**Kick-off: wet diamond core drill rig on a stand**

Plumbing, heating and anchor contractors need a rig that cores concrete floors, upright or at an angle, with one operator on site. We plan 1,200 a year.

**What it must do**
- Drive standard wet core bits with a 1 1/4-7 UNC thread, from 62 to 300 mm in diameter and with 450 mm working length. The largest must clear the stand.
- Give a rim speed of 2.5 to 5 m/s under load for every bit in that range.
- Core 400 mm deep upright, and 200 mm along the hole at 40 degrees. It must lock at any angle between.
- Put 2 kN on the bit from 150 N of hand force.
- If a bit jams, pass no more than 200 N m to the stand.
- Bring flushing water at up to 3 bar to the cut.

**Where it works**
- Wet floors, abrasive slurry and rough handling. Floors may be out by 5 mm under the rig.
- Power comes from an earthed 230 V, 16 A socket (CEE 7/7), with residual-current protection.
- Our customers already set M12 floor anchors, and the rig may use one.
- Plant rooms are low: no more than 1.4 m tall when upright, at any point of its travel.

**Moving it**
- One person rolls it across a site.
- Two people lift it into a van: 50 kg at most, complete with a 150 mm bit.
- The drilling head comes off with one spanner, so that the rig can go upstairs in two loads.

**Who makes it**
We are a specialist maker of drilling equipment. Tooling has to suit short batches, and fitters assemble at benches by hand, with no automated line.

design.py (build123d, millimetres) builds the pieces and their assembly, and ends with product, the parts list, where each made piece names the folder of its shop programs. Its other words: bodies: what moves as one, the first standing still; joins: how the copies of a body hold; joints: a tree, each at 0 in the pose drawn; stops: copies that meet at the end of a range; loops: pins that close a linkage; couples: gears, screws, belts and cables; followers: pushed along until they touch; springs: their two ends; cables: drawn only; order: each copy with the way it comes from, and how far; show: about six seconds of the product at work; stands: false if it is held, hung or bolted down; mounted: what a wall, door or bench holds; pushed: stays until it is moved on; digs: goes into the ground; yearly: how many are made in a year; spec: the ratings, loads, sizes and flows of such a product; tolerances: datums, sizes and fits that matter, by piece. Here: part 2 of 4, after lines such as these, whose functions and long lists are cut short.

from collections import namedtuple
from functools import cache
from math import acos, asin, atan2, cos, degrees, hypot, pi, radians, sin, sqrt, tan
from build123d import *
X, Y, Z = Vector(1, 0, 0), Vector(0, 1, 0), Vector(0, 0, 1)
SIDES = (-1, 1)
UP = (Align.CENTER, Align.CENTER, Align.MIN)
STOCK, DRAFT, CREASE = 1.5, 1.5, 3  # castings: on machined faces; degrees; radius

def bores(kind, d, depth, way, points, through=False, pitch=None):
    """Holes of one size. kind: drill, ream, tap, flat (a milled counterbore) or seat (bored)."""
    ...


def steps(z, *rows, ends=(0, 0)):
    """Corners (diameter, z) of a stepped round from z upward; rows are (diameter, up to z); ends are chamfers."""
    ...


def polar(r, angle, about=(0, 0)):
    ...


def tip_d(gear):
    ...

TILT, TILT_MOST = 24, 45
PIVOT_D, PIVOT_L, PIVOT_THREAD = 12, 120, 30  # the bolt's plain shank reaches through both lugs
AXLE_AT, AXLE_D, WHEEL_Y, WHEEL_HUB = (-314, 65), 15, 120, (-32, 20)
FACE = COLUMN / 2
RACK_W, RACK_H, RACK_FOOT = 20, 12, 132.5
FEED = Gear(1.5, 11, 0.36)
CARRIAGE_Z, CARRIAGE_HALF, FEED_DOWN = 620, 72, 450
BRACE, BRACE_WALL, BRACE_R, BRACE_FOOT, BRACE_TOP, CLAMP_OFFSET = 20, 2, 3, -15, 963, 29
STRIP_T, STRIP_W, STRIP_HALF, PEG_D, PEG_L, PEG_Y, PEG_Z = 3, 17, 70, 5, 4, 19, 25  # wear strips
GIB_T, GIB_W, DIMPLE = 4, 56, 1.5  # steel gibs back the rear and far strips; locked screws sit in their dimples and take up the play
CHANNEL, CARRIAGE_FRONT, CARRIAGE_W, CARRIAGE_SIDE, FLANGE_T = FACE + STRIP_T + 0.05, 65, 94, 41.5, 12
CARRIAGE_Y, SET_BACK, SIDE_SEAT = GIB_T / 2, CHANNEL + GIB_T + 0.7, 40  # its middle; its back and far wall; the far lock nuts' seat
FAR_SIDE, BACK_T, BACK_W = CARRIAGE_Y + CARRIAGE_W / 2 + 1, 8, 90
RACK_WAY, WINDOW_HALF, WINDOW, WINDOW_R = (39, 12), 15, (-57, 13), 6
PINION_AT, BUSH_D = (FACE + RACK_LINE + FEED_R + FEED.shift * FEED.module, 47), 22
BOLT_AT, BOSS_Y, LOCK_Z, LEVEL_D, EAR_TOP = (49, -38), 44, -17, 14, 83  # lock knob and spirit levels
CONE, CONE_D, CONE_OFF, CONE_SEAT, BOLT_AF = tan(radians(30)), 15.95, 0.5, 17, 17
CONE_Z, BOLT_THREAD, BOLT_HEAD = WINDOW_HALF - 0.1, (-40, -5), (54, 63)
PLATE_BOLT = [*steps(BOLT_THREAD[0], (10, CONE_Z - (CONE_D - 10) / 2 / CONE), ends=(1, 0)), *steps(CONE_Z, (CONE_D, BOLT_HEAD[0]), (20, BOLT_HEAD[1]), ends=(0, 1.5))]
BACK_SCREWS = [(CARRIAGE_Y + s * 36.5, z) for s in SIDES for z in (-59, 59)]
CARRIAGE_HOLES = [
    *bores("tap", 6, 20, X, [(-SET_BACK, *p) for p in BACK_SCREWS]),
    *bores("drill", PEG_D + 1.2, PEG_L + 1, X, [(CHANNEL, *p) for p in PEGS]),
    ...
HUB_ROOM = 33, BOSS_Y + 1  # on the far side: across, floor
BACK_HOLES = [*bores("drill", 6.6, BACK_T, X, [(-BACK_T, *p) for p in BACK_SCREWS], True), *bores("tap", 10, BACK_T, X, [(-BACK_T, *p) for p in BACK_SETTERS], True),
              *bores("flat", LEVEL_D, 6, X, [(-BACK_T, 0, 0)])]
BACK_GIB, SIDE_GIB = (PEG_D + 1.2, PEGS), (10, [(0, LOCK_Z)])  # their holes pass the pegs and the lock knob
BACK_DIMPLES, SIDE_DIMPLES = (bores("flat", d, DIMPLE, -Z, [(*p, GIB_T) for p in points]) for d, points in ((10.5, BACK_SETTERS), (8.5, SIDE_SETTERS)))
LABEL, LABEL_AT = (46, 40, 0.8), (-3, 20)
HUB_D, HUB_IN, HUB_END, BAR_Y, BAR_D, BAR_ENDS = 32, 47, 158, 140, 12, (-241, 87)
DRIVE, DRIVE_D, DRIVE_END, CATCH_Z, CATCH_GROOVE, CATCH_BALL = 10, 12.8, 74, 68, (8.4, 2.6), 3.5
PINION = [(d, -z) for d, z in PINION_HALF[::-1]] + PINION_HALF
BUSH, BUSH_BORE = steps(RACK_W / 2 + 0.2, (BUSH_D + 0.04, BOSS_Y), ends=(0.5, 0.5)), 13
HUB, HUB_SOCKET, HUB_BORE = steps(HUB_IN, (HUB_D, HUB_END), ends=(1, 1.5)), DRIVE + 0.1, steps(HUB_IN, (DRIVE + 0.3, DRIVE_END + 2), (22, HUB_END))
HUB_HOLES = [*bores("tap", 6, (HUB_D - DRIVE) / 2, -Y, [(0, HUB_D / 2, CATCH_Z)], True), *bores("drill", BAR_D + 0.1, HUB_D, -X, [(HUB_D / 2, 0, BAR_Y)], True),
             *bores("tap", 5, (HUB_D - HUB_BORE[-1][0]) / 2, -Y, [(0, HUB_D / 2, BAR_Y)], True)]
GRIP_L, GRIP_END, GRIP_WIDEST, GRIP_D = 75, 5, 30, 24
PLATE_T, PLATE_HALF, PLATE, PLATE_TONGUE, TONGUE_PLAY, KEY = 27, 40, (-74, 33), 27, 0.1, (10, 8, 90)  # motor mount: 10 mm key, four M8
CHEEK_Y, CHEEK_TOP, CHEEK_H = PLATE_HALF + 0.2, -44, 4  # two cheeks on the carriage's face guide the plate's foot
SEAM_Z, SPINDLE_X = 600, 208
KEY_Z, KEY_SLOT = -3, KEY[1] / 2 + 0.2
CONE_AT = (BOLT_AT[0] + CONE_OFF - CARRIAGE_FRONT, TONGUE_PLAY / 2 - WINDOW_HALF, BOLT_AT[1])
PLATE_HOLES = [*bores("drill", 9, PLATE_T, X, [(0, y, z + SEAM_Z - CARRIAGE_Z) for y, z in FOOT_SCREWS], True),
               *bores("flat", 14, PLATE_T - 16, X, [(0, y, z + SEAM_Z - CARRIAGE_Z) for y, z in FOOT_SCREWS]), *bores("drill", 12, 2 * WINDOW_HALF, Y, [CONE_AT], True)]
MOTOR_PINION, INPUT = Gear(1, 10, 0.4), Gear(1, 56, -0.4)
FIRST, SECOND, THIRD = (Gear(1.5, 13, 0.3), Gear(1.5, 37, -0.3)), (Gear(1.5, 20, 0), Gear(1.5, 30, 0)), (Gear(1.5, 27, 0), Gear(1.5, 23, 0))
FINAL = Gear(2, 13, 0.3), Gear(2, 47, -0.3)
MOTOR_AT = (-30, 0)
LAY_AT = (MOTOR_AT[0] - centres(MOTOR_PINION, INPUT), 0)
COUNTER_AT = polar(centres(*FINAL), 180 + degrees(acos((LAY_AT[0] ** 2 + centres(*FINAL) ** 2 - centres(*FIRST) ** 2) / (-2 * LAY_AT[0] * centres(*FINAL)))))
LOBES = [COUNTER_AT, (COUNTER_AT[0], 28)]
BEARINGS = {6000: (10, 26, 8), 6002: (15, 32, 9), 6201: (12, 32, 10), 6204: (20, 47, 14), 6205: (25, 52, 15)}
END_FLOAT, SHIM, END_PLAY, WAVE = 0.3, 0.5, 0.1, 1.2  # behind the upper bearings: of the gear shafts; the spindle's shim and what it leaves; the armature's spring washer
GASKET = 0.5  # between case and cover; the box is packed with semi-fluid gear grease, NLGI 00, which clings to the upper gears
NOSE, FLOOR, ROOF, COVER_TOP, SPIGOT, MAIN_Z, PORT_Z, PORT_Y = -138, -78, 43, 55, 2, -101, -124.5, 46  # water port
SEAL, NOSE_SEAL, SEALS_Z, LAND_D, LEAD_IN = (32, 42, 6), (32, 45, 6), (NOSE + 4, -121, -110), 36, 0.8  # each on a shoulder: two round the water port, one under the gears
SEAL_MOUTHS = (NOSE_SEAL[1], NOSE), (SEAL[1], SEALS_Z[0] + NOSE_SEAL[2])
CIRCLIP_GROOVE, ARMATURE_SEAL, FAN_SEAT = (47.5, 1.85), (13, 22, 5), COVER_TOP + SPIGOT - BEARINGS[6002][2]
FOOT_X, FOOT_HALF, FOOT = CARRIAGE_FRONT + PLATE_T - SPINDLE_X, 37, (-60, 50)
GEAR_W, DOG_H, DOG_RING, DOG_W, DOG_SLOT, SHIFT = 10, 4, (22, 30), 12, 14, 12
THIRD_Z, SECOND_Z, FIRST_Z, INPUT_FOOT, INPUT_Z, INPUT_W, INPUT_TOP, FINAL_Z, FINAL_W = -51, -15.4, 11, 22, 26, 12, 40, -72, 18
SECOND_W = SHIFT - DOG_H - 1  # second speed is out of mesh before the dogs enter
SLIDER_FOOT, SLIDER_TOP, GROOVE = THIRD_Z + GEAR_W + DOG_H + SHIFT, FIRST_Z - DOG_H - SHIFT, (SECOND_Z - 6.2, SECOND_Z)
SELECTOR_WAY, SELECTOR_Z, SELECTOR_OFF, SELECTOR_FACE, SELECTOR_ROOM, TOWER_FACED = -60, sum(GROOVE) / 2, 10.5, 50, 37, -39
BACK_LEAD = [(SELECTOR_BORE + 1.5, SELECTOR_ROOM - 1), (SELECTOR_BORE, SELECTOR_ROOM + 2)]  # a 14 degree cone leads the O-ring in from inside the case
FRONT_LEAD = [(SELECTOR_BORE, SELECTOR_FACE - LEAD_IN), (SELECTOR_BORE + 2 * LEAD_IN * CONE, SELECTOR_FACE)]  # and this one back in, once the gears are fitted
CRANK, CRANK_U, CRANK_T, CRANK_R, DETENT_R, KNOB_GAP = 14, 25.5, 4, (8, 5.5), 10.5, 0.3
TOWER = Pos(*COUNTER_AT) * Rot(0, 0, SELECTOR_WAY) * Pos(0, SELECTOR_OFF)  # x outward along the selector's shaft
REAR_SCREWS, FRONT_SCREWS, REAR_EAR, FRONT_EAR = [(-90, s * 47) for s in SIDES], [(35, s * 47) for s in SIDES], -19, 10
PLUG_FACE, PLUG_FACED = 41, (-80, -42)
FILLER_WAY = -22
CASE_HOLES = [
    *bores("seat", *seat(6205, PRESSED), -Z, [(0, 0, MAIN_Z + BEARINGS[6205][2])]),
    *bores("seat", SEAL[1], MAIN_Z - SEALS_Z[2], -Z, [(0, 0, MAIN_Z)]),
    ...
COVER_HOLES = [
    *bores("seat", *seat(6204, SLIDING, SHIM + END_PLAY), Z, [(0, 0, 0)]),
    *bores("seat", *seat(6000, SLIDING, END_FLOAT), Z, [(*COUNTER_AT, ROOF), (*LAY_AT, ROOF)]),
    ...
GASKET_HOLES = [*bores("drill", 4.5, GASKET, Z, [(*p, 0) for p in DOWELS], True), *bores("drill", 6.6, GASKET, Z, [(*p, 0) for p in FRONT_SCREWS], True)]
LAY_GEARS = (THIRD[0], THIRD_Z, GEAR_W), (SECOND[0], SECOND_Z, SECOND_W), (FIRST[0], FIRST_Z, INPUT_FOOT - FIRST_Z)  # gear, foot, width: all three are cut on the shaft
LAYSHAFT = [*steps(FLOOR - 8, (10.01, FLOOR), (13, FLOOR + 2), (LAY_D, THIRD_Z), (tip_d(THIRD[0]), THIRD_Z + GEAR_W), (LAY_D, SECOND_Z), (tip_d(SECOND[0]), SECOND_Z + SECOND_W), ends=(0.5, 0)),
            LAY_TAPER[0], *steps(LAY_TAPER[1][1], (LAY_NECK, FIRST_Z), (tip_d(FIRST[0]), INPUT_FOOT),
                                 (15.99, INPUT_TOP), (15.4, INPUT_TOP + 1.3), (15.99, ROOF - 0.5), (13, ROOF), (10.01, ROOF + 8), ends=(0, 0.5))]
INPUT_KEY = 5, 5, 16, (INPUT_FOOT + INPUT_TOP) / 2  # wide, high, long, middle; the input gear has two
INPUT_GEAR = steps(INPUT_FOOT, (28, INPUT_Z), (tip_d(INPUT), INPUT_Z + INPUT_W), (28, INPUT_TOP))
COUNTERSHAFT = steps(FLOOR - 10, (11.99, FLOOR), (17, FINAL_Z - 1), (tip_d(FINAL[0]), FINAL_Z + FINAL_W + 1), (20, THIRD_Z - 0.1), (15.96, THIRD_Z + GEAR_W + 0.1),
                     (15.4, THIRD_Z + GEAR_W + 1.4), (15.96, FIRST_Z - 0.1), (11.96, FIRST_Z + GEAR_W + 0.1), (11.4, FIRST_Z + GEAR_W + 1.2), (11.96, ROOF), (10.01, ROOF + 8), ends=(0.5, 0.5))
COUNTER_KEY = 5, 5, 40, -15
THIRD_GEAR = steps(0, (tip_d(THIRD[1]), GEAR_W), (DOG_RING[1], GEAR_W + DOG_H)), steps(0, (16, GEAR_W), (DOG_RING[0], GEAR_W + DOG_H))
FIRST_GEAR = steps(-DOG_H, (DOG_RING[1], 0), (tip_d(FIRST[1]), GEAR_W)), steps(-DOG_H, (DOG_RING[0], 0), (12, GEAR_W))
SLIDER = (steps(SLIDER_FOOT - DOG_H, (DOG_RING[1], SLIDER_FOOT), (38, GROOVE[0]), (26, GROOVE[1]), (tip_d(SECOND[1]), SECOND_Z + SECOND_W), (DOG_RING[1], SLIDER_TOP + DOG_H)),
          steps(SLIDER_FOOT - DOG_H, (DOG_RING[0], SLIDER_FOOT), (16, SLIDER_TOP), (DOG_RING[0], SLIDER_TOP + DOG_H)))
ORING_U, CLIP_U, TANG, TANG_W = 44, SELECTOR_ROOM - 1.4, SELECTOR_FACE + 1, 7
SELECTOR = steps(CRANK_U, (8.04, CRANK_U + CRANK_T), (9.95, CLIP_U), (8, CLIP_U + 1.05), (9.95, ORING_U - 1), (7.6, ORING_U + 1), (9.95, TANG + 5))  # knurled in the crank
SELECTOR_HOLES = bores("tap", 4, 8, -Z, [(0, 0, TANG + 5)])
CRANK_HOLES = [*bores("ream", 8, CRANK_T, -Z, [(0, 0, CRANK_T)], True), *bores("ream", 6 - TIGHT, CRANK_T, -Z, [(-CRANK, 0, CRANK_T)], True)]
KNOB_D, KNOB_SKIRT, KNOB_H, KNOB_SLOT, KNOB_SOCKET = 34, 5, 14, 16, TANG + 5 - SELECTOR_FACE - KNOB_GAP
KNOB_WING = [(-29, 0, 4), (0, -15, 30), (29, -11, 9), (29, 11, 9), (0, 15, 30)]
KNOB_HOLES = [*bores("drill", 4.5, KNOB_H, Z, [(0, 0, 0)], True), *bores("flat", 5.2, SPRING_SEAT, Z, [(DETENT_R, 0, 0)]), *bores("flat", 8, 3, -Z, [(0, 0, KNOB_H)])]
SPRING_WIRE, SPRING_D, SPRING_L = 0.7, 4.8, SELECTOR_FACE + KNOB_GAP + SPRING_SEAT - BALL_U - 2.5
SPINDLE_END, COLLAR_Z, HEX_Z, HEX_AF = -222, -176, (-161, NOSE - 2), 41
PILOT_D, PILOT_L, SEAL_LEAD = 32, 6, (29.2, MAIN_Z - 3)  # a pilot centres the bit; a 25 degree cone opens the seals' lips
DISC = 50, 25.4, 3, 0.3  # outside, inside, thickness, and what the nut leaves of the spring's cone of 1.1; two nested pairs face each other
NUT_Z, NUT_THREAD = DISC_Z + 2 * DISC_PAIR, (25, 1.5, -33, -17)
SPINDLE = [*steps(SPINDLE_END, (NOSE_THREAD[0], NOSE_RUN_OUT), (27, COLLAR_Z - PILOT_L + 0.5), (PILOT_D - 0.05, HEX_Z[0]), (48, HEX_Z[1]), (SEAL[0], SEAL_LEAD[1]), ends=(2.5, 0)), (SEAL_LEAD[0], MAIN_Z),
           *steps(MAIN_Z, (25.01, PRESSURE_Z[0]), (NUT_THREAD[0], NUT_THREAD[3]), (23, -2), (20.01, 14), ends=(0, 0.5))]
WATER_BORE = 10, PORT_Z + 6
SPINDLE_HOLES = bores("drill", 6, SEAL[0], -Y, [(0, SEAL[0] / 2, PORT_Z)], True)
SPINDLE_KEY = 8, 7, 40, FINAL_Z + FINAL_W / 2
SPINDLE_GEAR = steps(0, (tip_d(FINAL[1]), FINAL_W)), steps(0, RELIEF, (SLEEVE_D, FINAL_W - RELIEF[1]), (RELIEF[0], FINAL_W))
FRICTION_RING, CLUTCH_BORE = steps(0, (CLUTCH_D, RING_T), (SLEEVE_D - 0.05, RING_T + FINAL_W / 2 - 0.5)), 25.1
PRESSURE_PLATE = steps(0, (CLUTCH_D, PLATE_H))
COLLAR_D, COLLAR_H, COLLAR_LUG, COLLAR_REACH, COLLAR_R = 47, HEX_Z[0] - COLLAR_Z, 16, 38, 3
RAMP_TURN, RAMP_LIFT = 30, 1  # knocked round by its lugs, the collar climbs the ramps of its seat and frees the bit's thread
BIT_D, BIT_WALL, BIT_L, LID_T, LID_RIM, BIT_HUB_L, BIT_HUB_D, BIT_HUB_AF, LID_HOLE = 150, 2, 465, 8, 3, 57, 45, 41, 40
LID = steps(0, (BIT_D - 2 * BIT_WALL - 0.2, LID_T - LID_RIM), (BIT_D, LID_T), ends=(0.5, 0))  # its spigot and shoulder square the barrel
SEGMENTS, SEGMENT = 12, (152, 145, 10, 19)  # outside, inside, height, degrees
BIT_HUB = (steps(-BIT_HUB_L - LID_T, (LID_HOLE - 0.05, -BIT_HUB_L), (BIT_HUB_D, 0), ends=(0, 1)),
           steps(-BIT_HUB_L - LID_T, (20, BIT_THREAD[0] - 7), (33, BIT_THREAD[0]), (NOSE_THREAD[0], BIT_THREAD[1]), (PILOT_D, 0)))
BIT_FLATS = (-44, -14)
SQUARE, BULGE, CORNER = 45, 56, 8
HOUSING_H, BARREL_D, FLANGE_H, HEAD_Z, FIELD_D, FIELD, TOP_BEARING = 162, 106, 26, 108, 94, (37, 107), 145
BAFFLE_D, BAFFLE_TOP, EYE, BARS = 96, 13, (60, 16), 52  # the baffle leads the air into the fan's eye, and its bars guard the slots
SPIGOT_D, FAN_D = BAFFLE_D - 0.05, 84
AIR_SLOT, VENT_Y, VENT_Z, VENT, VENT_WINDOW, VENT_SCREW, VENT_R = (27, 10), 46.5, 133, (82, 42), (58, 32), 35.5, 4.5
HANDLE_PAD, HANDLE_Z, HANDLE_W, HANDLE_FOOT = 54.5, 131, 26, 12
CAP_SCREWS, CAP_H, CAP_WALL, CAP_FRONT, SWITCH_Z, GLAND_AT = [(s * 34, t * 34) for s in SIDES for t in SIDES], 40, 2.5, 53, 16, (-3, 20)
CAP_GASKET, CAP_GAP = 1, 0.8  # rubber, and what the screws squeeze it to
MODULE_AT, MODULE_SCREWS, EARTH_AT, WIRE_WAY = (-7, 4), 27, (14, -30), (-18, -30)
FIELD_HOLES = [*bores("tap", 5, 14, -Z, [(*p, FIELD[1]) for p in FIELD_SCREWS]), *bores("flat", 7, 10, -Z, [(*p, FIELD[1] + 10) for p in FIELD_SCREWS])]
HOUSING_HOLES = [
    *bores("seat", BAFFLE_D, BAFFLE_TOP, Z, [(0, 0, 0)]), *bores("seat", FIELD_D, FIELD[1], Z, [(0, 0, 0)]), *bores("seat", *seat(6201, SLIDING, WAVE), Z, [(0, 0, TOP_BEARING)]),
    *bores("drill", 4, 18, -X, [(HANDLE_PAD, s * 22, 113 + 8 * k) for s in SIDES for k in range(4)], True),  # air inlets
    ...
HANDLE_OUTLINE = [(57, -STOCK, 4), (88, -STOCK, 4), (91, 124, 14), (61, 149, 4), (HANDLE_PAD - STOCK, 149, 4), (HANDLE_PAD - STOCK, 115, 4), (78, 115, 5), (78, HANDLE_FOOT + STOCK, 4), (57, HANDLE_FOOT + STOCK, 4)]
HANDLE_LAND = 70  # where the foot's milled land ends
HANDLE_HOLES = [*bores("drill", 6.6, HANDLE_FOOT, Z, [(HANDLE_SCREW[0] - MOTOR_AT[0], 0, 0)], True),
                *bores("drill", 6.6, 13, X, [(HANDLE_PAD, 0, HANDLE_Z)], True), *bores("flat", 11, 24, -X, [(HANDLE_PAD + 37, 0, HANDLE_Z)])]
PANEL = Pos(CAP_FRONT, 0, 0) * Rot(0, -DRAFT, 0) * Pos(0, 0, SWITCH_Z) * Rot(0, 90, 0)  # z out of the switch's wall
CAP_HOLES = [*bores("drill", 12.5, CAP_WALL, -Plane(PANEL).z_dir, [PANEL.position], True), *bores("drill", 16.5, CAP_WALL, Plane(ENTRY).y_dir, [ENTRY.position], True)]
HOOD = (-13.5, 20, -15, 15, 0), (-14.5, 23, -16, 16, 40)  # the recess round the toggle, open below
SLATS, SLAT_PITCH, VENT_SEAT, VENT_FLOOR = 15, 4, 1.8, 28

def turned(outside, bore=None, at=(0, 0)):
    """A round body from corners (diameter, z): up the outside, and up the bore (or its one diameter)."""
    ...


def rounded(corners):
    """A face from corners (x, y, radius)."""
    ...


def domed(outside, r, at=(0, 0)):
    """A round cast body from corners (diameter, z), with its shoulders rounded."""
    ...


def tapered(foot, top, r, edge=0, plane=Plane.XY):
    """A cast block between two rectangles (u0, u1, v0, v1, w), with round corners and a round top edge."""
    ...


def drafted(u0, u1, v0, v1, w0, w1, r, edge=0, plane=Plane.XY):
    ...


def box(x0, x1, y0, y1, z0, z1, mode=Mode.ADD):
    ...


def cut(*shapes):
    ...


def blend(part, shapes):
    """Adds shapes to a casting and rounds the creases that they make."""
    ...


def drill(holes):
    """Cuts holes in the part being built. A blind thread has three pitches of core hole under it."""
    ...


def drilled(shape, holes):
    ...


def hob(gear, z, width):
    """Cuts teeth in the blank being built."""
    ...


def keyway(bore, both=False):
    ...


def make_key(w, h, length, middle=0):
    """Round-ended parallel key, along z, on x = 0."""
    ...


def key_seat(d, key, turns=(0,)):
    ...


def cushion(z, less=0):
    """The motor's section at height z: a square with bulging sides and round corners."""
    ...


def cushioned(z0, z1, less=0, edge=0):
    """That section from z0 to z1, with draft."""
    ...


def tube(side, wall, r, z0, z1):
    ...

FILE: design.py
# ---- Carriage
@cache
def carriage_casting():
    """The raw casting as its outside, and the window that the front die forms."""
    front, rear, half, middle = CARRIAGE_FRONT + STOCK, -SET_BACK - STOCK, CARRIAGE_W / 2 + 1, Pos(0, CARRIAGE_Y) * Plane.YZ.location
    rib = lambda z0, z1, to, r, y=half - 0.4: drafted(-y, y, z0, z1, front - 2, to, r, 0 if to == rear else r - 1, middle)
    with BuildPart() as outside:
        add(drafted(-half, half, -CARRIAGE_HALF - 0.5, CARRIAGE_HALF + 0.5, front, CARRIAGE_FRONT - FLANGE_T, 4, 2, middle))
        blend(outside, drafted(-CARRIAGE_SIDE, CARRIAGE_SIDE, -CARRIAGE_HALF, CARRIAGE_HALF, front - 2, rear, 3, 0, middle))
        add([rib(z - 11, z + 11, rear, 3) for z in sorted({z for _, z in BACK_SCREWS})])
        blend(outside, rib(LOCK_Z - 11, LOCK_Z + 11, rear, 3, half - 1))
        add([rib(PINION_AT[1] - 19, PINION_AT[1] + 19, PINION_AT[0] - 18, 5, half - 0.2), rib(BOLT_AT[1] - 14, BOLT_AT[1] + 14, BOLT_AT[0] - 15, 4, half - 0.2)])
        blend(outside, drafted(-14, 14, CARRIAGE_HALF - 10, EAR_TOP + 0.4, front, RACK_WAY[0] + 2, 6, 2, Plane.YZ))
        add([drafted(*ys, -CARRIAGE_HALF, CHEEK_TOP + 1.2, front, CARRIAGE_FRONT + CHEEK_H, 2.5, 1, Plane.YZ) for ys in ((CARRIAGE_Y - half + 0.2, 1.2 - CHEEK_Y), (CHEEK_Y - 1.2, FAR_SIDE - 0.2))])
        cut(drafted(1.1 - CHANNEL, SET_BACK - 1.1, -90, 90, rear, CHANNEL - 1, 2, 0, Plane.YZ))
        cut(drafted(-RACK_WAY[1] - 1, RACK_WAY[1] + 1, -90, 90, CHANNEL - 2, RACK_WAY[0], 2, 0, Plane.YZ))
    return outside.part, drafted(-WINDOW_HALF + 1, WINDOW_HALF - 1, WINDOW[0] + 1, WINDOW[1] - 1, front, RACK_WAY[0] - 1, WINDOW_R, 0, Plane.YZ)


def tongue(play, x0, x1):
    with BuildPart() as part:
        with BuildSketch(Plane.YZ.offset(x0)), Locations((0, sum(WINDOW) / 2)):
            RectangleRounded(2 * WINDOW_HALF - play, WINDOW[1] - WINDOW[0] - play, WINDOW_R)
        extrude(amount=x1 - x0)
    return part.part

def make_carriage():
    outside, room = carriage_casting()
    with BuildPart() as part:
        add(outside)
        cut(room, tongue(0, CARRIAGE_FRONT - PLATE_TONGUE - 1, CARRIAGE_FRONT))
        box(-SET_BACK, 80, -60, 60, -90, 90, Mode.INTERSECT)
        box(CARRIAGE_FRONT, 80, -60, 60, CHEEK_TOP, 90, Mode.SUBTRACT)
        box(CARRIAGE_FRONT, 80, -CHEEK_Y, CHEEK_Y, -90, 90, Mode.SUBTRACT)
        box(-SET_BACK, CHANNEL, -CHANNEL, SET_BACK, -90, 90, Mode.SUBTRACT)
        cut(Plane((PINION_AT[0], 0, PINION_AT[1]), z_dir=Y) * turned(steps(HUB_ROOM[1], (HUB_ROOM[0], FAR_SIDE + 1))))
        drill(CARRIAGE_HOLES)
    return part.part


def make_carriage_back():
    with BuildPart() as part:
        box(-BACK_T, 0, CARRIAGE_Y - BACK_W / 2, CARRIAGE_Y + BACK_W / 2, -CARRIAGE_HALF, CARRIAGE_HALF)
        drill(BACK_HOLES)
    return part.part


def gib_blank(d, holes):
    with BuildPart() as part:
        with BuildSketch():
            RectangleRounded(GIB_W, 2 * STRIP_HALF, 2)
            with Locations(holes):
                Circle(d / 2, mode=Mode.SUBTRACT)
        extrude(amount=GIB_T)
    return part.part


def make_back_gib():
    return drilled(gib_blank(*BACK_GIB), BACK_DIMPLES)


def make_side_gib():
    return drilled(gib_blank(*SIDE_GIB), SIDE_DIMPLES)


def make_wear_strip():
    """An angle round one edge of the column, with two pegs on one leg; the other leg has draft."""
    lean, out = 0.15, FACE + STRIP_T
    with BuildPart() as part:
        with BuildSketch():
            Polygon((out, out - STRIP_W), (out, out), (out - STRIP_W, out - lean), (out - STRIP_W, FACE + lean), (FACE, FACE), (FACE, out - STRIP_W), align=None)
        extrude(amount=STRIP_HALF, both=True)
        with BuildPart(mode=Mode.INTERSECT):
            add(tapered((0, 40, -STRIP_HALF, STRIP_HALF, out), (0, 40, lean - STRIP_HALF, STRIP_HALF - lean, out - STRIP_W), 1, 0, Plane.YZ))
        with Locations([Plane((out, PEG_Y, s * PEG_Z), z_dir=X) for s in SIDES]):
            Cone(PEG_D / 2, PEG_D / 2 - 0.1, PEG_L, align=UP)
    return part.part


def make_rating_plate():
    with BuildPart() as part:
        with BuildSketch():
            RectangleRounded(*LABEL[:2], 2)
        extrude(amount=LABEL[2])
    return part.part


def make_feed_pinion():
    with BuildPart() as part:
        add(turned(PINION))
        hob(FEED, -RACK_W / 2, RACK_W)
        with BuildSketch(*[Plane((0, 0, s * HUB_IN), X, s * Z) for s in SIDES]):
            Circle(DRIVE)
            Rectangle(DRIVE, DRIVE, mode=Mode.SUBTRACT)
        extrude(amount=DRIVE_END - HUB_IN, mode=Mode.SUBTRACT)
    return part.part


def make_bush():
    return turned(BUSH, BUSH_BORE)


def make_lever_hub():
    with BuildPart() as part:
        add(turned(HUB, HUB_BORE))
        Box(HUB_SOCKET, HUB_SOCKET, HUB_END, align=UP, mode=Mode.SUBTRACT)
        drill(HUB_HOLES)
    return part.part


def make_lever_bar():
    return turned(steps(BAR_ENDS[0], (BAR_D, BAR_ENDS[1])))


@cache
def grip_moulding():
    with BuildPart() as outside:
        with BuildSketch(Plane.XZ) as section:
            with BuildLine():
                Polyline((GRIP_D / 2, GRIP_WIDEST), (GRIP_D / 2 - 0.6, GRIP_L), (0, GRIP_L), (0, 0), (8, 0))
                RadiusArc((GRIP_D / 2, GRIP_WIDEST), (8, 0), 130)
            make_face()
            fillet(section.vertices().group_by(Axis.Y)[-1].sort_by(Axis.X)[-1], 2)
        revolve(axis=Axis.Z)
    return outside.part, turned(steps(0, (BAR_D - 0.5, GRIP_L - GRIP_END)))


def make_grip():
    outside, room = grip_moulding()
    return outside - room


def make_motor_plate():
    with BuildPart() as part:
        box(0, PLATE_T, -PLATE_HALF, PLATE_HALF, *PLATE)
        add(tongue(TONGUE_PLAY, -PLATE_TONGUE, 0))
        cut(Pos(PLATE_T - KEY[1] / 2) * make_key(*KEY, KEY_Z + SEAM_Z - CARRIAGE_Z))
        drill(PLATE_HOLES)
        cut(Solid.make_cone(CONE_SEAT / 2, 0, CONE_SEAT / 2 / CONE, Plane(CONE_AT, z_dir=Y)))
    return part.part


def make_plate_bolt():
    with BuildPart() as part:
        add(turned(PLATE_BOLT))
        with BuildSketch():
            RegularPolygon(BOLT_AF / 2, 6, major_radius=False)
        extrude(amount=BOLT_HEAD[1], both=True, mode=Mode.INTERSECT)
    return part.part


# ---- Gearbox castings
def cored(holes, way):
    """Core pins for the bearing seats that open against that way: under size, and deeper to clear the inner ring."""
    ends = lambda h: [(h.d - 2.4, h.at.Z - way.Z), (h.d - 3.2, h.at.Z + way.Z * (h.depth + 1.2))]
    return [turned(ends(h), at=(h.at.X, h.at.Y)) for h in holes if h.kind == "seat" and h.way == way]

@cache
def case_casting():
    """The raw casting as its outside and the room that the core forms."""
    # The lobes meet in creases instead of wide blends
    top = STOCK
    with BuildPart() as outside:
        add(domed([(70, NOSE - STOCK), (71, -126), (107, -94), (112, top)], 8))
        add([domed([(30, -103), (69, -58), (72, top)], 30, p) for p in (*LOBES, LAY_AT)])
        add(domed([(36, -122), (110, -68), (113, top)], 20, MOTOR_AT))
        blend(outside, drafted(FOOT_X - 2.4, -60, -FOOT_HALF - 1, FOOT_HALF + 1, top, FOOT[0], 4, 2))
        add(drafted(-99, -70, -56, 56, top, REAR_EAR - 1, 8))
        blend(outside, drafted(2, 43.5, -56.5, 56.5, top, -50, 8, 3))
        add(TOWER * drafted(10, SELECTOR_ROOM + 5.5, -26, 16, top, SELECTOR_Z - 23, 7, 5))
        boss = Plane.YZ.offset(20) * rounded([(-19, top, 0), (-18, SELECTOR_Z - 18, 17), (18, SELECTOR_Z - 18, 17), (19, top, 0)])
        blend(outside, TOWER * (Solid.extrude(boss, X * 40) & drafted(10, SELECTOR_FACE + 1.8, -30, 30, top, -40, 1)))
        add(TOWER * drafted(10, 44, -9.5, 9.5, top - 1, -79, 4, 3))
        blend(outside, drafted(-10, 10, 20, PORT_Y + 0.6, -100, NOSE + 2, 4, 2))
        cut(turned([(SEAL[1] - 2.4, NOSE - STOCK), (SEAL[1] - 3.6, SEALS_Z[1] + SEAL[2] - 1)]))
    with BuildPart() as room:
        add(turned([(78, -103), (97, -89), (99, -84), (103, top)]))
        add([turned([(42, FLOOR), (60.5, -57), (63, top)], at=p) for p in (*LOBES, LAY_AT)])
        add([drafted(-91, -60, -32, 32, top, -52, 6), turned([(70, FLOOR), (98, -57), (101, top)], at=MOTOR_AT)])
        add(TOWER * tapered((0, SELECTOR_ROOM + 0.6, -21.5, 11, top), (0, SELECTOR_ROOM - 0.4, -20.5, 10, SELECTOR_Z - 19 + 0.5), 3))
        cut(*[turned([(d + 11, -104), (d + 9, to)], at=p) for d, p, to in ((32, COUNTER_AT, FLOOR), (26, LAY_AT, FLOOR), (54, (0, 0), MAIN_Z + 15))])
        add(cored(CASE_HOLES[2:], -Z))
        add(turned([(LAND_D - 0.5, -117), (LAND_D, SEALS_Z[2] + 1), (39, SEALS_Z[2] + 1), (39.6, MAIN_Z + 1), (48.8, MAIN_Z + 1), (49.6, -85)]))
    return outside.part, room.part


def machine_foot():
    box(FOOT_X - 5, FOOT_X, -60, 60, -70, 70, Mode.SUBTRACT)
    box(FOOT_X, FOOT_X + KEY_SLOT, -KEY[0] / 2, KEY[0] / 2, -70, 70, Mode.SUBTRACT)


@cache
def make_gear_case():
    outside, room = case_casting()
    with BuildPart() as part:
        add(outside)
        cut(room)
        box(-130, 70, -110, 80, NOSE, -GASKET, Mode.INTERSECT)
        machine_foot()
        cut(turned(steps(SEALS_Z[0] - CIRCLIP_GROOVE[1], (CIRCLIP_GROOVE[0], SEALS_Z[0]))))
        with Locations(TOWER):
            box(SELECTOR_FACE, SELECTOR_FACE + 5, -30, 30, TOWER_FACED, 1, Mode.SUBTRACT)
            box(PLUG_FACE, PLUG_FACE + 5, -12, 12, *PLUG_FACED, Mode.SUBTRACT)
        drill(CASE_HOLES)
        cut(*[turned([(d + 2 * LEAD_IN * CONE, z), (d, z + LEAD_IN)]) for d, z in SEAL_MOUTHS])
        with Locations(TOWER * Pos(0, 0, SELECTOR_Z) * Plane.YZ.location):
            cut(turned(BACK_LEAD), turned(FRONT_LEAD))
    return part.part


def make_case_gasket():
    with BuildPart() as part:
        extrude(Pos(0, 0, GASKET) * make_gear_case().faces().sort_by(Axis.Z)[-1], GASKET)
        drill(GASKET_HOLES)
    return part.part


@cache
def cover_casting():
    """The raw casting as its outside and the room that the core forms."""
    foot, top = -STOCK, COVER_TOP + SPIGOT + 1
    with BuildPart() as outside:
        add(domed([(112, foot), (111, 15), (50, 48)], 8))
        blend(outside, [domed([(72, foot), (70.6, 25), (36, 44)], 14, p) for p in LOBES])
        add(domed([(72, foot), (69.6, 47), (56, 53)], 6, LAY_AT))
        blend(outside, Pos(*MOTOR_AT) * cushioned(foot, top, -1.5))
        blend(outside, drafted(FOOT_X - 2.4, -60, -FOOT_HALF - 1, FOOT_HALF + 1, foot, FOOT[1], 4, 2))
        blend(outside, drafted(-99, -70, -56, 56, foot, 14, 8, 2))
        add(drafted(2, 43.5, -56.5, 56.5, foot, FRONT_EAR + 1, 8))
        add(TOWER * drafted(10, SELECTOR_ROOM + 5.5, -26, 16, foot, 7, 7, 5))
        blend(outside, drafted(10, 59, -14.5, 14.5, foot, top, 5))
    with BuildPart() as room:
        add(turned([(103, foot), (102.4, 13), (74, 27)]))
        add([turned([(63, foot), (62, 23), (34, 36)], at=p) for p in LOBES])
        add([turned([(63, foot), (61, ROOF)], at=LAY_AT), turned([(100, foot), (97.6, ROOF)], at=MOTOR_AT), turned([(30, 30), (28, ROOF)], at=COUNTER_AT)])
        add(drafted(-91, -60, -32, 32, foot, 20, 6))
        cut(turned([(56, foot), (58.4, ROOF + 1)]), drafted(0, 40, -55, 55, ROOF + 1, 27, 1))
        cut(Rot(0, 0, FILLER_WAY) * drafted(45, 60, -9, 9, 30, foot - 1, 3))  # thickens the wall for the filler plug
        add(turned([(44.6, foot), (43.8, 13), (33, 13), (32, 34)]))
        add(cored(COVER_HOLES[1:], Z))
    return outside.part, room.part


def make_gear_cover():
    outside, room = cover_casting()
    with BuildPart() as part:
        add(outside)
        cut(room)
        box(-130, 70, -110, 80, 0, COVER_TOP + SPIGOT, Mode.INTERSECT)
        cut(turned(steps(COVER_TOP, (220, COVER_TOP + 5)), SPIGOT_D, MOTOR_AT))
        machine_foot()
        drill(COVER_HOLES)
    return part.part


# ---- Gears and shafts
def make_layshaft():
    with BuildPart() as part:
        add(turned(LAYSHAFT))
        for teeth in LAY_GEARS:
            hob(*teeth)
        key_seat(16, INPUT_KEY, (0, 180))
    return part.part


def make_input_gear():
    with BuildPart() as part:
        add(turned(INPUT_GEAR, 16))
        hob(INPUT, INPUT_Z, INPUT_W)
        keyway(16, both=True)
    return part.part


def make_countershaft():
    with BuildPart() as part:
        add(turned(COUNTERSHAFT))
        hob(FINAL[0], FINAL_Z - 1, FINAL_W + 2)
        key_seat(16, COUNTER_KEY)
    return part.part


def make_first_gear():
    with BuildPart() as part:
        add(turned(*FIRST_GEAR))
        hob(FIRST[1], 0, GEAR_W)
        box(-DOG_SLOT / 2, DOG_SLOT / 2, -20, 20, -DOG_H, 0, Mode.SUBTRACT)
    return part.part


def make_third_gear():
    with BuildPart() as part:
        add(turned(*THIRD_GEAR))
        hob(THIRD[1], 0, GEAR_W)
        box(-DOG_SLOT / 2, DOG_SLOT / 2, -20, 20, GEAR_W, GEAR_W + DOG_H, Mode.SUBTRACT)
    return part.part


def make_sliding_gear():
    """Second speed by its teeth; first and third by two dogs on each face."""
    with BuildPart() as part:
        add(turned(*SLIDER))
        hob(SECOND[1], SECOND_Z, SECOND_W)
        for s in SIDES:
            for z in (SLIDER_FOOT - DOG_H, SLIDER_TOP):
                box(s * DOG_W / 2, s * 20, -20, 20, z, z + DOG_H, Mode.SUBTRACT)
        keyway(16)
    return part.part


def make_selector_shaft():
    with BuildPart() as part:
        add(turned(SELECTOR))
        for s in SIDES:
            box(s * TANG_W / 2, s * 6, -6, 6, TANG - 1, TANG + 5, Mode.SUBTRACT)
        drill(SELECTOR_HOLES)
    return part.part


def make_selector_crank():
    slant = 90 + degrees(asin((CRANK_R[0] - CRANK_R[1]) / CRANK))
    with BuildPart() as part:
        with BuildSketch():
            with BuildLine():
                ends = CenterArc((0, 0), CRANK_R[0], -slant, 2 * slant), CenterArc((-CRANK, 0), CRANK_R[1], slant, 360 - 2 * slant)
                Line(ends[0] @ 1, ends[1] @ 0)
                Line(ends[1] @ 1, ends[0] @ 0)
            make_face()
        extrude(amount=CRANK_T)
        drill(CRANK_HOLES)
    return part.part


def make_selector_knob():
    with BuildPart() as part:
        extrude(rounded(KNOB_WING), KNOB_H)
        box(-40, 40, -20, 20, 0, KNOB_SKIRT, Mode.SUBTRACT)
        with BuildSketch():
            Circle(KNOB_D / 2)
        extrude(amount=KNOB_SKIRT)
        with BuildSketch():
            SlotOverall(KNOB_SLOT, TANG_W + 0.1, rotation=90)
        extrude(amount=KNOB_SOCKET, mode=Mode.SUBTRACT)
        drill(KNOB_HOLES)
    return part.part


def make_detent_spring():
    return turned(steps(0, (SPRING_D, SPRING_L)), SPRING_D - 2 * SPRING_WIRE)


# ---- Spindle, clutch and bit
def make_spindle():
    with BuildPart() as part:
        add(turned(SPINDLE))
        with BuildSketch(Plane.XY.offset(SPINDLE_END)):
            RegularPolygon(HEX_AF / 2, 6, major_radius=False)
        extrude(amount=300, mode=Mode.INTERSECT)
        cut(turned(steps(SPINDLE_END, WATER_BORE)))
        key_seat(25, SPINDLE_KEY)
        drill(SPINDLE_HOLES)
    return part.part


def make_spindle_gear():
    with BuildPart() as part:
        add(turned(*SPINDLE_GEAR))
        hob(FINAL[1], 0, FINAL_W)
    return part.part


def make_friction_ring():
    with BuildPart() as part:
        add(turned(FRICTION_RING, CLUTCH_BORE))
        keyway(25)
    return part.part


def make_pressure_plate():
    with BuildPart() as part:
        add(turned(PRESSURE_PLATE, CLUTCH_BORE))
        keyway(25)
    return part.part


def make_bit_hub():
    with BuildPart() as part:
        add(turned(*BIT_HUB))
        for s in SIDES:
            box(-20, 20, s * BIT_HUB_AF / 2, s * 30, *BIT_FLATS, Mode.SUBTRACT)
    return part.part


def make_bit_lid():
    return turned(LID, LID_HOLE)


def make_bit_barrel():
    return turned(steps(0, (BIT_D, BIT_L - LID_RIM)), BIT_D - 2 * BIT_WALL)


def make_segment():
    outside, inside, h, arc = SEGMENT
    with BuildPart() as part:
        with BuildSketch(Plane.XZ), Locations(((outside + inside) / 4, -h / 2)):
            Rectangle((outside - inside) / 2, h)
        revolve(axis=Axis.Z, revolution_arc=arc)
    return part.part


# ---- Motor housing, handle and covers
@cache
def housing_casting():
    """The raw casting as its outside and the room that the long slide forms."""
    foot, top = -STOCK, HOUSING_H + 2 * STOCK
    with BuildPart() as outside:
        extrude(cushion(foot), top - foot, dir=Z)
        add(domed([(140, foot), (140, FLANGE_H), (BARREL_D, FLANGE_H + 10), (BARREL_D, HEAD_Z - 11), (140, HEAD_Z + 2), (140, top)], 4), mode=Mode.INTERSECT)
        with BuildSketch(Plane.YZ):
            Polygon((0, top), (60, top - STOCK), (60, top + 1), (-60, top + 1), (-60, top - STOCK), align=None)
        extrude(amount=60, both=True, mode=Mode.SUBTRACT)
    with BuildPart() as room:
        add(turned([(FIELD_D - 1.6, foot), (FIELD_D - 5, FIELD[1] - 1), (88, FIELD[1] - 1), (86, HOUSING_H - 8)]))
        cut(turned([(41, TOP_BEARING), (42, HOUSING_H)]))
        add(turned([(29.2, TOP_BEARING - 1), (28.5, TOP_BEARING + 12.5)]))
        add([Rot(0, 0, a) * drafted(-70, 70, -AIR_SLOT[0], AIR_SLOT[0], foot, AIR_SLOT[1], 2, 1) for a in (0, 90)])
    return outside.part, room.part


def make_motor_housing():
    outside, room = housing_casting()
    with BuildPart() as part:
        add(outside)
        cut(room)
        box(-70, 70, -70, 70, 0, HOUSING_H, Mode.INTERSECT)
        box(HANDLE_PAD, 60, -30, 30, HEAD_Z - 12, HOUSING_H, Mode.SUBTRACT)
        for s in SIDES:
            for size, floor in ((VENT, VENT_Y), (VENT_WINDOW, VENT_FLOOR)):
                with BuildSketch(Plane((0, s * floor, VENT_Z), X, s * Y)):
                    RectangleRounded(*size, VENT_R)
                extrude(amount=30, mode=Mode.SUBTRACT)
        drill(HOUSING_HOLES)
    return part.part


@cache
def handle_casting():
    with BuildPart() as part:
        extrude(Plane.XZ * rounded(HANDLE_OUTLINE), HANDLE_W / 2, taper=2 * DRAFT)
        fillet(part.edges().group_by(Axis.Y)[0], 2.5)
        mirror(about=Plane.XZ)
    return part.part


def make_handle():
    with BuildPart() as part:
        add(handle_casting())
        box(HANDLE_PAD, 100, -20, 20, 0, 160, Mode.INTERSECT)
        box(HANDLE_PAD, HANDLE_LAND, -20, 20, HANDLE_FOOT, 2 * HANDLE_FOOT, Mode.SUBTRACT)
        drill(HANDLE_HOLES)
    return part.part


def cap_skin(less):
    """The cap's outside, or with less = its wall the inside."""
    with BuildPart() as part:
        add(cushioned(0, CAP_H + 6 - less, less, 5 - less))
        add(drafted(-70, CAP_FRONT - less, less - CAP_FRONT, 70, 0, CAP_H + 10, 1), mode=Mode.INTERSECT)  # flats for switch and gland
        cut(tapered((19 - less, 80, -70, 70, CAP_H - less), (16 - less, 80, -70, 70, CAP_H + 7 - less), 1))
        add(drafted(25 + less, CAP_FRONT - less, less - 23, 23 - less, 0, CAP_H + 8 - less, 7 - less, 6 - less))
    return part.part

@cache
def cap_moulding():
    """The cap as its outside, the room that the core forms and the recess that a slide forms."""
    with BuildPart() as outside:
        add(cap_skin(0))
        add(drafted(45, CAP_FRONT + 13, -17.5, 17.5, 0, 32, 1.5))
        cut(*[turned([(8.4, 3), (10.4, CAP_H + 7)], at=p) for p in CAP_SCREWS])
    with BuildPart() as room:
        add(cap_skin(CAP_WALL))
        cut(*[turned([(12.4, 0), (14.4, CAP_H + 7)], at=p) for p in CAP_SCREWS])
        add([turned(steps(0, (4.5, 4)), at=p) for p in CAP_SCREWS])
    return outside.part, room.part, PANEL * tapered(*HOOD, 1)


def make_cap():
    outside, room, recess = cap_moulding()
    return drilled(outside - room - recess, CAP_HOLES)


def make_cap_gasket():
    with BuildPart() as part:
        with BuildSketch():
            add(cushion(0))
            with Locations((CAP_FRONT, -CAP_FRONT)):
                Rectangle(2 * BULGE, 2 * BULGE, align=(Align.MAX, Align.MIN), mode=Mode.INTERSECT)
            add(cushion(0, 7) - [Pos(p) * Circle(8, mode=Mode.PRIVATE) for p in CAP_SCREWS], mode=Mode.SUBTRACT)
            with Locations(CAP_SCREWS):
                Circle(2.25, mode=Mode.SUBTRACT)
        extrude(amount=CAP_GASKET)
    return part.part


@cache
def baffle_moulding():
    """The baffle as its outside and the room that the core forms. It stands on its bars, on the gear cover's spigot."""
    rim, under = BAFFLE_D - 0.3, AIR_SLOT[1]
    with BuildPart() as outside:
        add(turned([(rim, under), (rim, BAFFLE_TOP), (rim - 9, BAFFLE_TOP), (EYE[0], EYE[1] + 2.5)]))
        with PolarLocations(0, BARS):
            add(drafted(FAN_D / 2 + 3.1, rim / 2 - 0.1, -1.1, 1.1, under, SPIGOT, 0.5))
    return outside.part, turned([(FAN_D + 6, under), EYE, (EYE[0], EYE[1] + 2.5)])


def make_air_baffle():
    outside, room = baffle_moulding()
    return outside - room


def make_vent_cover():
    w, h, crown, radius = VENT[0] / 2 - 0.3, VENT[1] / 2 - 0.3, 8, 135
    with BuildPart() as part:
        add(drafted(-w, w, -h, h, 0, crown + 1, VENT_R))
        with Locations((0, 0, crown - radius)):
            Cylinder(radius, 60, rotation=(90, 0, 0), mode=Mode.INTERSECT)
        cut(*[Pos((k - SLATS // 2) * SLAT_PITCH, s * (h / 2 - 1)) * drafted(-1.1, 1.1, 2 - h / 2, h / 2 - 2, crown + 1, 0, 0.5) for k in range(SLATS) for s in SIDES])
        cut(*[turned([(3.4, 0), (3.4, VENT_SEAT), (6.2, VENT_SEAT), (6.6, crown)], at=(s * VENT_SCREW, 0)) for s in SIDES])
    return part.part


# ---- Bought parts
def hexagon(af, z0, z1):
    with BuildPart() as part:
        with BuildSketch(Plane.XY.offset(z0)):
            RegularPolygon(af / 2, 6, major_radius=False)
        extrude(amount=z1 - z0)
        add(turned(steps(z0, (1.16 * af, z1), ends=(0.07 * af, 0.07 * af))), mode=Mode.INTERSECT)
    return part.part


def make_screw(standard, d, length):
    (af, k), pan = {10: (16, 6.4), 12: (18, 7.5)}.get(d, (0, 0)), {3: 5.6, 4: 8}.get(d, 0)
    head = {4762: [(1.5 * d + 1, 0), (1.5 * d + 1, 0.9 * d), (1.35 * d + 1, d)], 4017: [(d, 0)], 4026: [(d, 0)],
            7380: [(1.75 * d, 0), (1.75 * d, 0.1 * d), (1.4 * d, 0.36 * d), (0.7 * d, 0.55 * d)], 7045: [(pan, 0), (pan, 0.35 * d), (0.6 * pan, 0.78 * d)]}[standard]
    with BuildPart() as part:
        add(turned([(d - 1, -length), (d, 0.5 - length), (d, 0), *[p for p in head if p != (d, 0)]]))
        if standard == 4017:
            add(hexagon(af, 0, k))
        else:
            with BuildSketch(Plane.XY.offset(head[-1][1])):
                RegularPolygon(d * (0.4 if standard == 4762 else 0.27), 6, major_radius=False)
            extrude(amount=-0.4 * d, mode=Mode.SUBTRACT)
    return part.part


def make_pivot_bolt():
    return turned(steps(-PIVOT_L, (PIVOT_D, PIVOT_THREAD - PIVOT_L), (PIVOT_D - 0.05, 0), ends=(0.5, 0))) + hexagon(18, 0, 7.5)


def make_oil_plug():
    return turned(steps(-8, (8, 0), (12, 1.5), ends=(0.5, 0))) + hexagon(10, 1, 5.5)


def make_catch():
    """The body of a ball plunger; its nose lies on z = 0."""
    with BuildPart() as part:
        add(turned(steps(0, (6, 10), ends=(0.5, 0.5))))
        Cylinder(CATCH_BALL / 2 + 0.05, 4, align=UP, mode=Mode.SUBTRACT)
        box(-3, 3, -0.5, 0.5, 8.5, 10, Mode.SUBTRACT)
    return part.part


def make_nut(d, af, h, insert=0):
    with BuildPart() as part:
        add(hexagon(af, 0, h))
        if insert:
            add(turned([(0.94 * af, h), (0.8 * af, h + insert)]))
        Cylinder(d / 2, 60, mode=Mode.SUBTRACT)
    return part.part


def make_ring(inside, outside, h):
    return turned(steps(0, (outside, h)), inside)


def make_clip(inside, outside, h, opening):
    with BuildPart() as part:
        add(make_ring(inside, outside, h))
        box(0, outside, -opening / 2, opening / 2, 0, h, Mode.SUBTRACT)
    return part.part


def make_race(number, outer):
    d, big, w = BEARINGS[number]
    land, play = d + 0.32 * (big - d), 0.02 * outer
    track = steps(0, (land + 0.6 * outer, 0.4 * w + play), (land - 0.6 + play, 0.6 * w - play), (land + 0.6 * outer, w))
    return turned(steps(0, (big, w)), track) if outer else turned(track, d)


def make_seal(d, big, w):
    """Its lip points to +z, toward what it holds back."""
    with BuildPart() as part:
        with BuildSketch(Plane.XZ):
            Polygon((big / 2, 0), (big / 2, w), (big / 2 - 1.5, w), (big / 2 - 1.5, 2), (d / 2 + 2.5, 2), (d / 2 + 1.5, w - 1), (d / 2 - 0.3, w - 1), (d / 2 - 0.3, w - 2), (d / 2 + 1, 0), align=None)
        revolve(axis=Axis.Z)
    return part.part


def make_disc_spring():
    big, d, t, cone = DISC
    with BuildPart() as part:
        with BuildSketch(Plane.XZ):
            under = [(d / 2, cone), (d / 2 + 3, cone), (big / 2 - 2, 0), (big / 2, 0)]
            Polygon(*under, *[(r, z + t) for r, z in under[::-1]], align=None)
        revolve(axis=Axis.Z)
    return part.part


def make_spring_washer():
    """Three waves, 2.2 high when free; drawn 0.2 higher than its room."""
    diameters, t, waves = (25.5, 31.5), 0.4, 3
    height = lambda a: (WAVE + 0.2 - t) * (1 - cos(radians(waves * a))) / 2
    rims = [Edge.make_spline([Vector(*polar(d / 2, a), height(a)) for a in range(0, 360, 15)], periodic=True) for d in diameters]
    with BuildPart() as part:
        add(Solid.extrude(Face.make_surface_from_curves(*rims), Z * t))
    return part.part


def make_release_collar():
    with BuildPart() as part:
        with BuildSketch() as outline:
            Circle(COLLAR_D / 2)
            Rectangle(2 * COLLAR_REACH, COLLAR_LUG)
            fillet(outline.vertices().filter_by(lambda v: abs(v.Y) > 1), COLLAR_R)
        extrude(amount=COLLAR_H - RAMP_LIFT)
        cut(turned(steps(0, (35.1, 9), (43.1, COLLAR_H))))
    return part.part


def make_release_seat():
    return turned(steps(RAMP_LIFT, (35, 9 + RAMP_LIFT), (43, COLLAR_H)), PILOT_D)


def make_clutch_nut():
    with BuildPart() as part:
        add(make_ring(NUT_THREAD[0], 38, 9))
        with PolarLocations(19, 4):
            Box(4, 5, 20, mode=Mode.SUBTRACT)
    return part.part


def make_tyre():
    with BuildPart() as part:
        with BuildSketch(Plane.XZ) as section:
            Polygon((39, -15), (52, -19), (62.5, -17), (62.5, 17), (52, 19), (39, 15), align=None)
            fillet(section.vertices().filter_by(lambda v: v.X > 50), 8)
            with Locations((62.5, -5), (62.5, 5)):
                Circle(1.2, mode=Mode.SUBTRACT)
        revolve(axis=Axis.Z)
    return part.part


def make_wheel_disc():
    half = [(24, 9), (36, 8), (42, 4), (60, 4), (70, 15), (75, 18), (80, 17), (78, 15)]
    return turned([(24, WHEEL_HUB[0]), *[(d, -z) for d, z in half], *half[::-1], (24, WHEEL_HUB[1])], AXLE_D + 0.2)


def make_brace_cap():
    with BuildPart() as part:
        add(tapered((-10, 10, -10, 10, 0), (-9.5, 9.5, -9.5, 9.5, 3), BRACE_R, 1))
        add(tube(BRACE - 2 * BRACE_WALL + 0.08, 0.9, BRACE_R - BRACE_WALL, -10, 0))
    return part.part


def make_knob_screw(d, length, head, height, lobes):
    with BuildPart() as part:
        add(turned(steps(-length, (d, 0), (0.6 * head if head > 20 else head, height / 2), (head + 0.2, height), ends=(0.5, 1.5))))
        with PolarLocations(head / 2 * 1.12, lobes), Locations((0, 0, height / 2)):
            Cylinder(head / lobes * 1.1, height, align=UP, mode=Mode.SUBTRACT)
    return part.part


def make_field():
    """Laminated field with its coils, and the brush holders on two posts."""
    with BuildPart() as part:
        add(turned(steps(FIELD[0] - 12, (84, FIELD[0]), (FIELD_D - 0.05, FIELD[1]), (82, FIELD[1] + 10)), 57))
        for s in SIDES:
            box(s * 38, s * 50, -40, 40, 0, HEAD_Z + 10, Mode.SUBTRACT)  # air passes these flats
            box(-15, 15, 0, s * 37, 0, HEAD_Z + 10, Mode.SUBTRACT)  # and between the poles
            box(-9, 9, s * 18.2, s * 40.5, VENT_Z - 9, VENT_Z + 5)
            box(-6, 6, s * 37, s * 40.5, FIELD[1] + 10, VENT_Z - 9)
        drill(FIELD_HOLES)
    return part.part


def make_armature():
    """Pinion, fan, wound core and commutator on one shaft."""
    pinion = INPUT_Z - 1 - COVER_TOP
    with BuildPart() as part:
        add(turned(steps(pinion, (tip_d(MOTOR_PINION), pinion + INPUT_W + 2), (13, SPIGOT - 9), (15.01, SPIGOT), (19, 3), (FAN_D, 4.5), (22, 24), (48, FIELD[0]), (55, FIELD[1]),
                         (48, 120), (36, 140), (17, TOP_BEARING), (12.01, TOP_BEARING + 10))))
        hob(MOTOR_PINION, pinion, INPUT_W + 2)
        with BuildSketch(*[Plane.XZ.rotated((0, 0, 22.5 * k)) for k in range(16)]):
            Polygon((20, 4), (FAN_D / 2 - 0.1, 4), (FAN_D / 2 - 0.1, AIR_SLOT[1]), (EYE[0] / 2, EYE[1] - 1.2), (20, EYE[1] - 1.2), align=None)
        extrude(amount=0.75, both=True)
    return part.part


def make_module():
    with BuildPart() as part:
        box(-22, 22, -16, 22, 0, 24)
        box(-32, 32, 2, 14, 0, 2.5)
        drill(bores("drill", 4.5, 2.5, -Z, [(s * MODULE_SCREWS, 8, 2.5) for s in SIDES], True))
    return part.part


def make_earth_lug():
    with BuildPart() as part:
        add(make_ring(4.3, 9, 0.8))
        box(-6, -3.5, -2, 2, 0, 0.8)
        box(-12, -6, -2, 2, 0, 3.4)
    return part.part


def make_switch():
    with BuildPart() as part:
        box(-12, 12, -10, 10, -CAP_WALL - 22, -CAP_WALL)
        add(turned(steps(-CAP_WALL, (12, 7)), steps(-CAP_WALL, (6.2, 3.5), (10.6, 7))))
    return part.part


def make_toggle():
    with BuildPart() as part:
        Sphere(3)
        add(turned([(3, 0), (5, 11), (3.5, 13)]))
    return part.part


GUARD_WAY, GUARD_L, GUARD_Y = Vector(-0.98, 0, -0.18).normalized(), 76, -12


def make_gland():
    """Elbow gland, M16, with a cord clamp and a bend guard; the thread points to +y."""
    with BuildPart() as part:
        add(Plane.XZ * turned(steps(-12, (16, 0), (24, 21), ends=(0, 4))))
        add(Plane((0, GUARD_Y, 0), z_dir=GUARD_WAY) * turned([(19, 0), (19, 22), (16, 23), (13, GUARD_L - 4), (15, GUARD_L - 4), (15, GUARD_L)]))
        cut(Plane.XZ * turned(steps(-12, (10, 17))), Plane((0, GUARD_Y, 0), z_dir=GUARD_WAY) * turned(steps(0, (9.5, GUARD_L))))
    return part.part


PLUG_FRONT = Plane((58, 0, 20), Y, X)  # CEE 7/7: nose 36.5 x 18, pins 4.8 at 19, an earth strip with its socket


def make_plug_earth():
    with BuildPart() as part:
        with Locations(PLUG_FRONT):
            box(-3.5, 3.5, -16.5, 16.5, -14, 0)
            box(-3.5, 3.5, -15.7, 15.7, -14, -0.8, Mode.SUBTRACT)
        cut(PLUG_FRONT * turned(steps(-1, (4.8, 0)), at=(0, 10)))
    return part.part


def make_mains_plug():
    with BuildPart() as part:
        add(drafted(-40, 40, -24, 24, 0, 40, 8, 4))
        add(PLUG_FRONT * turned(steps(-22, (36.5, 0))))
        add([PLUG_FRONT * turned(steps(-2, (4.8, 19), ends=(0, 1)), at=(s * 9.5, 0)) for s in SIDES])
        add([turned(steps(39, (10, 42)), at=(x, 0)) for x in (-12, 12)])
        with Locations(PLUG_FRONT):
            box(-3.5, 3.5, -20, 20, -0.8, 0, Mode.SUBTRACT)
            for s in SIDES:
                box(-3.5, 3.5, s * 15.7, s * 20, -14, 0, Mode.SUBTRACT)
        cut(PLUG_FRONT * turned(steps(-16, (5.2, 0)), at=(0, 10)))
    return part.part


BARB_WAY, BARB_Y, HOSE_D = Vector(-cos(radians(30)), 0, sin(radians(30))), PORT_Y + 10, (9, 14)


def make_elbow():
    """Hose elbow, M10 x 1 taper thread; the thread points to -y."""
    with BuildPart() as part:
        add(Plane.XZ * turned(steps(-8, (16, 8), (10, 19))))
        add(Plane((0, 0, 0), z_dir=BARB_WAY) * turned(steps(0, (13, 10), (HOSE_D[0] + 0.4, 28))))
        cut(Plane.XZ * turned(steps(-3, (6, 19))), Plane((0, 0, 0), z_dir=BARB_WAY) * turned(steps(0, (6, 28))))
    return part.part


TAP_AT, TAP_LEAN = (-310, 120, -154), TILT + 7
TAP = Pos(TAP_AT) * Rot(0, TAP_LEAN, 0)  # z up into the hose


def make_hose():
    start, down = Vector(0, BARB_Y, PORT_Z) + BARB_WAY * 10, -Plane(TAP).z_dir
    with BuildPart() as part:
        with BuildLine() as path:
            ends = Line(start, start + BARB_WAY * 20), Line(TAP.position - down * 18, TAP.position)
            Spline(ends[0] @ 1, (-66, 72, -92), (-112, 87, -56), (-162, 94, -38), (-222, 105, -72), ends[1] @ 0, tangents=(BARB_WAY, down))
        with BuildSketch(Plane(start, z_dir=BARB_WAY)):
            Circle(HOSE_D[1] / 2)
            Circle(HOSE_D[0] / 2, mode=Mode.SUBTRACT)
        sweep(path=path.wire())
    return part.part


def make_tap():
    with BuildPart() as part:
        add(turned(steps(-58, (13, -48), (16, -12), (15, 0), (HOSE_D[0] + 0.4, 16))))
        add(hexagon(20, -48, -12))
        cut(turned(steps(-58, (6, 16))), Plane((0, 0, -22), z_dir=X) * turned(steps(0, (6, 15))), Pos(0, 0, -22) * Solid.make_sphere(7))
    return part.part


def make_tap_handle():
    with BuildPart() as part:
        Sphere(6.97)
        add(Plane.YZ * turned(steps(0, (5.95, 13))))
        add(tapered((-6, 6, -26, 8, 12), (-4, 4, -25, 7, 18), 3, 1.5, Plane.YZ))
        Cylinder(3, 20, mode=Mode.SUBTRACT)
    return part.part


def make_coupling():
    return turned([(8, -61), (8, -55), (18, -54), (26, -48), (27, -36), (22, -30), (17, -28), (17, -23), (26, -21), (26, -11), (22, -10), (22, -1), (20, 0)], steps(-61, (6, -10), (13, 0)))


def nearest(angle, wanted, step):
    return angle + step * round((wanted - angle) / step)
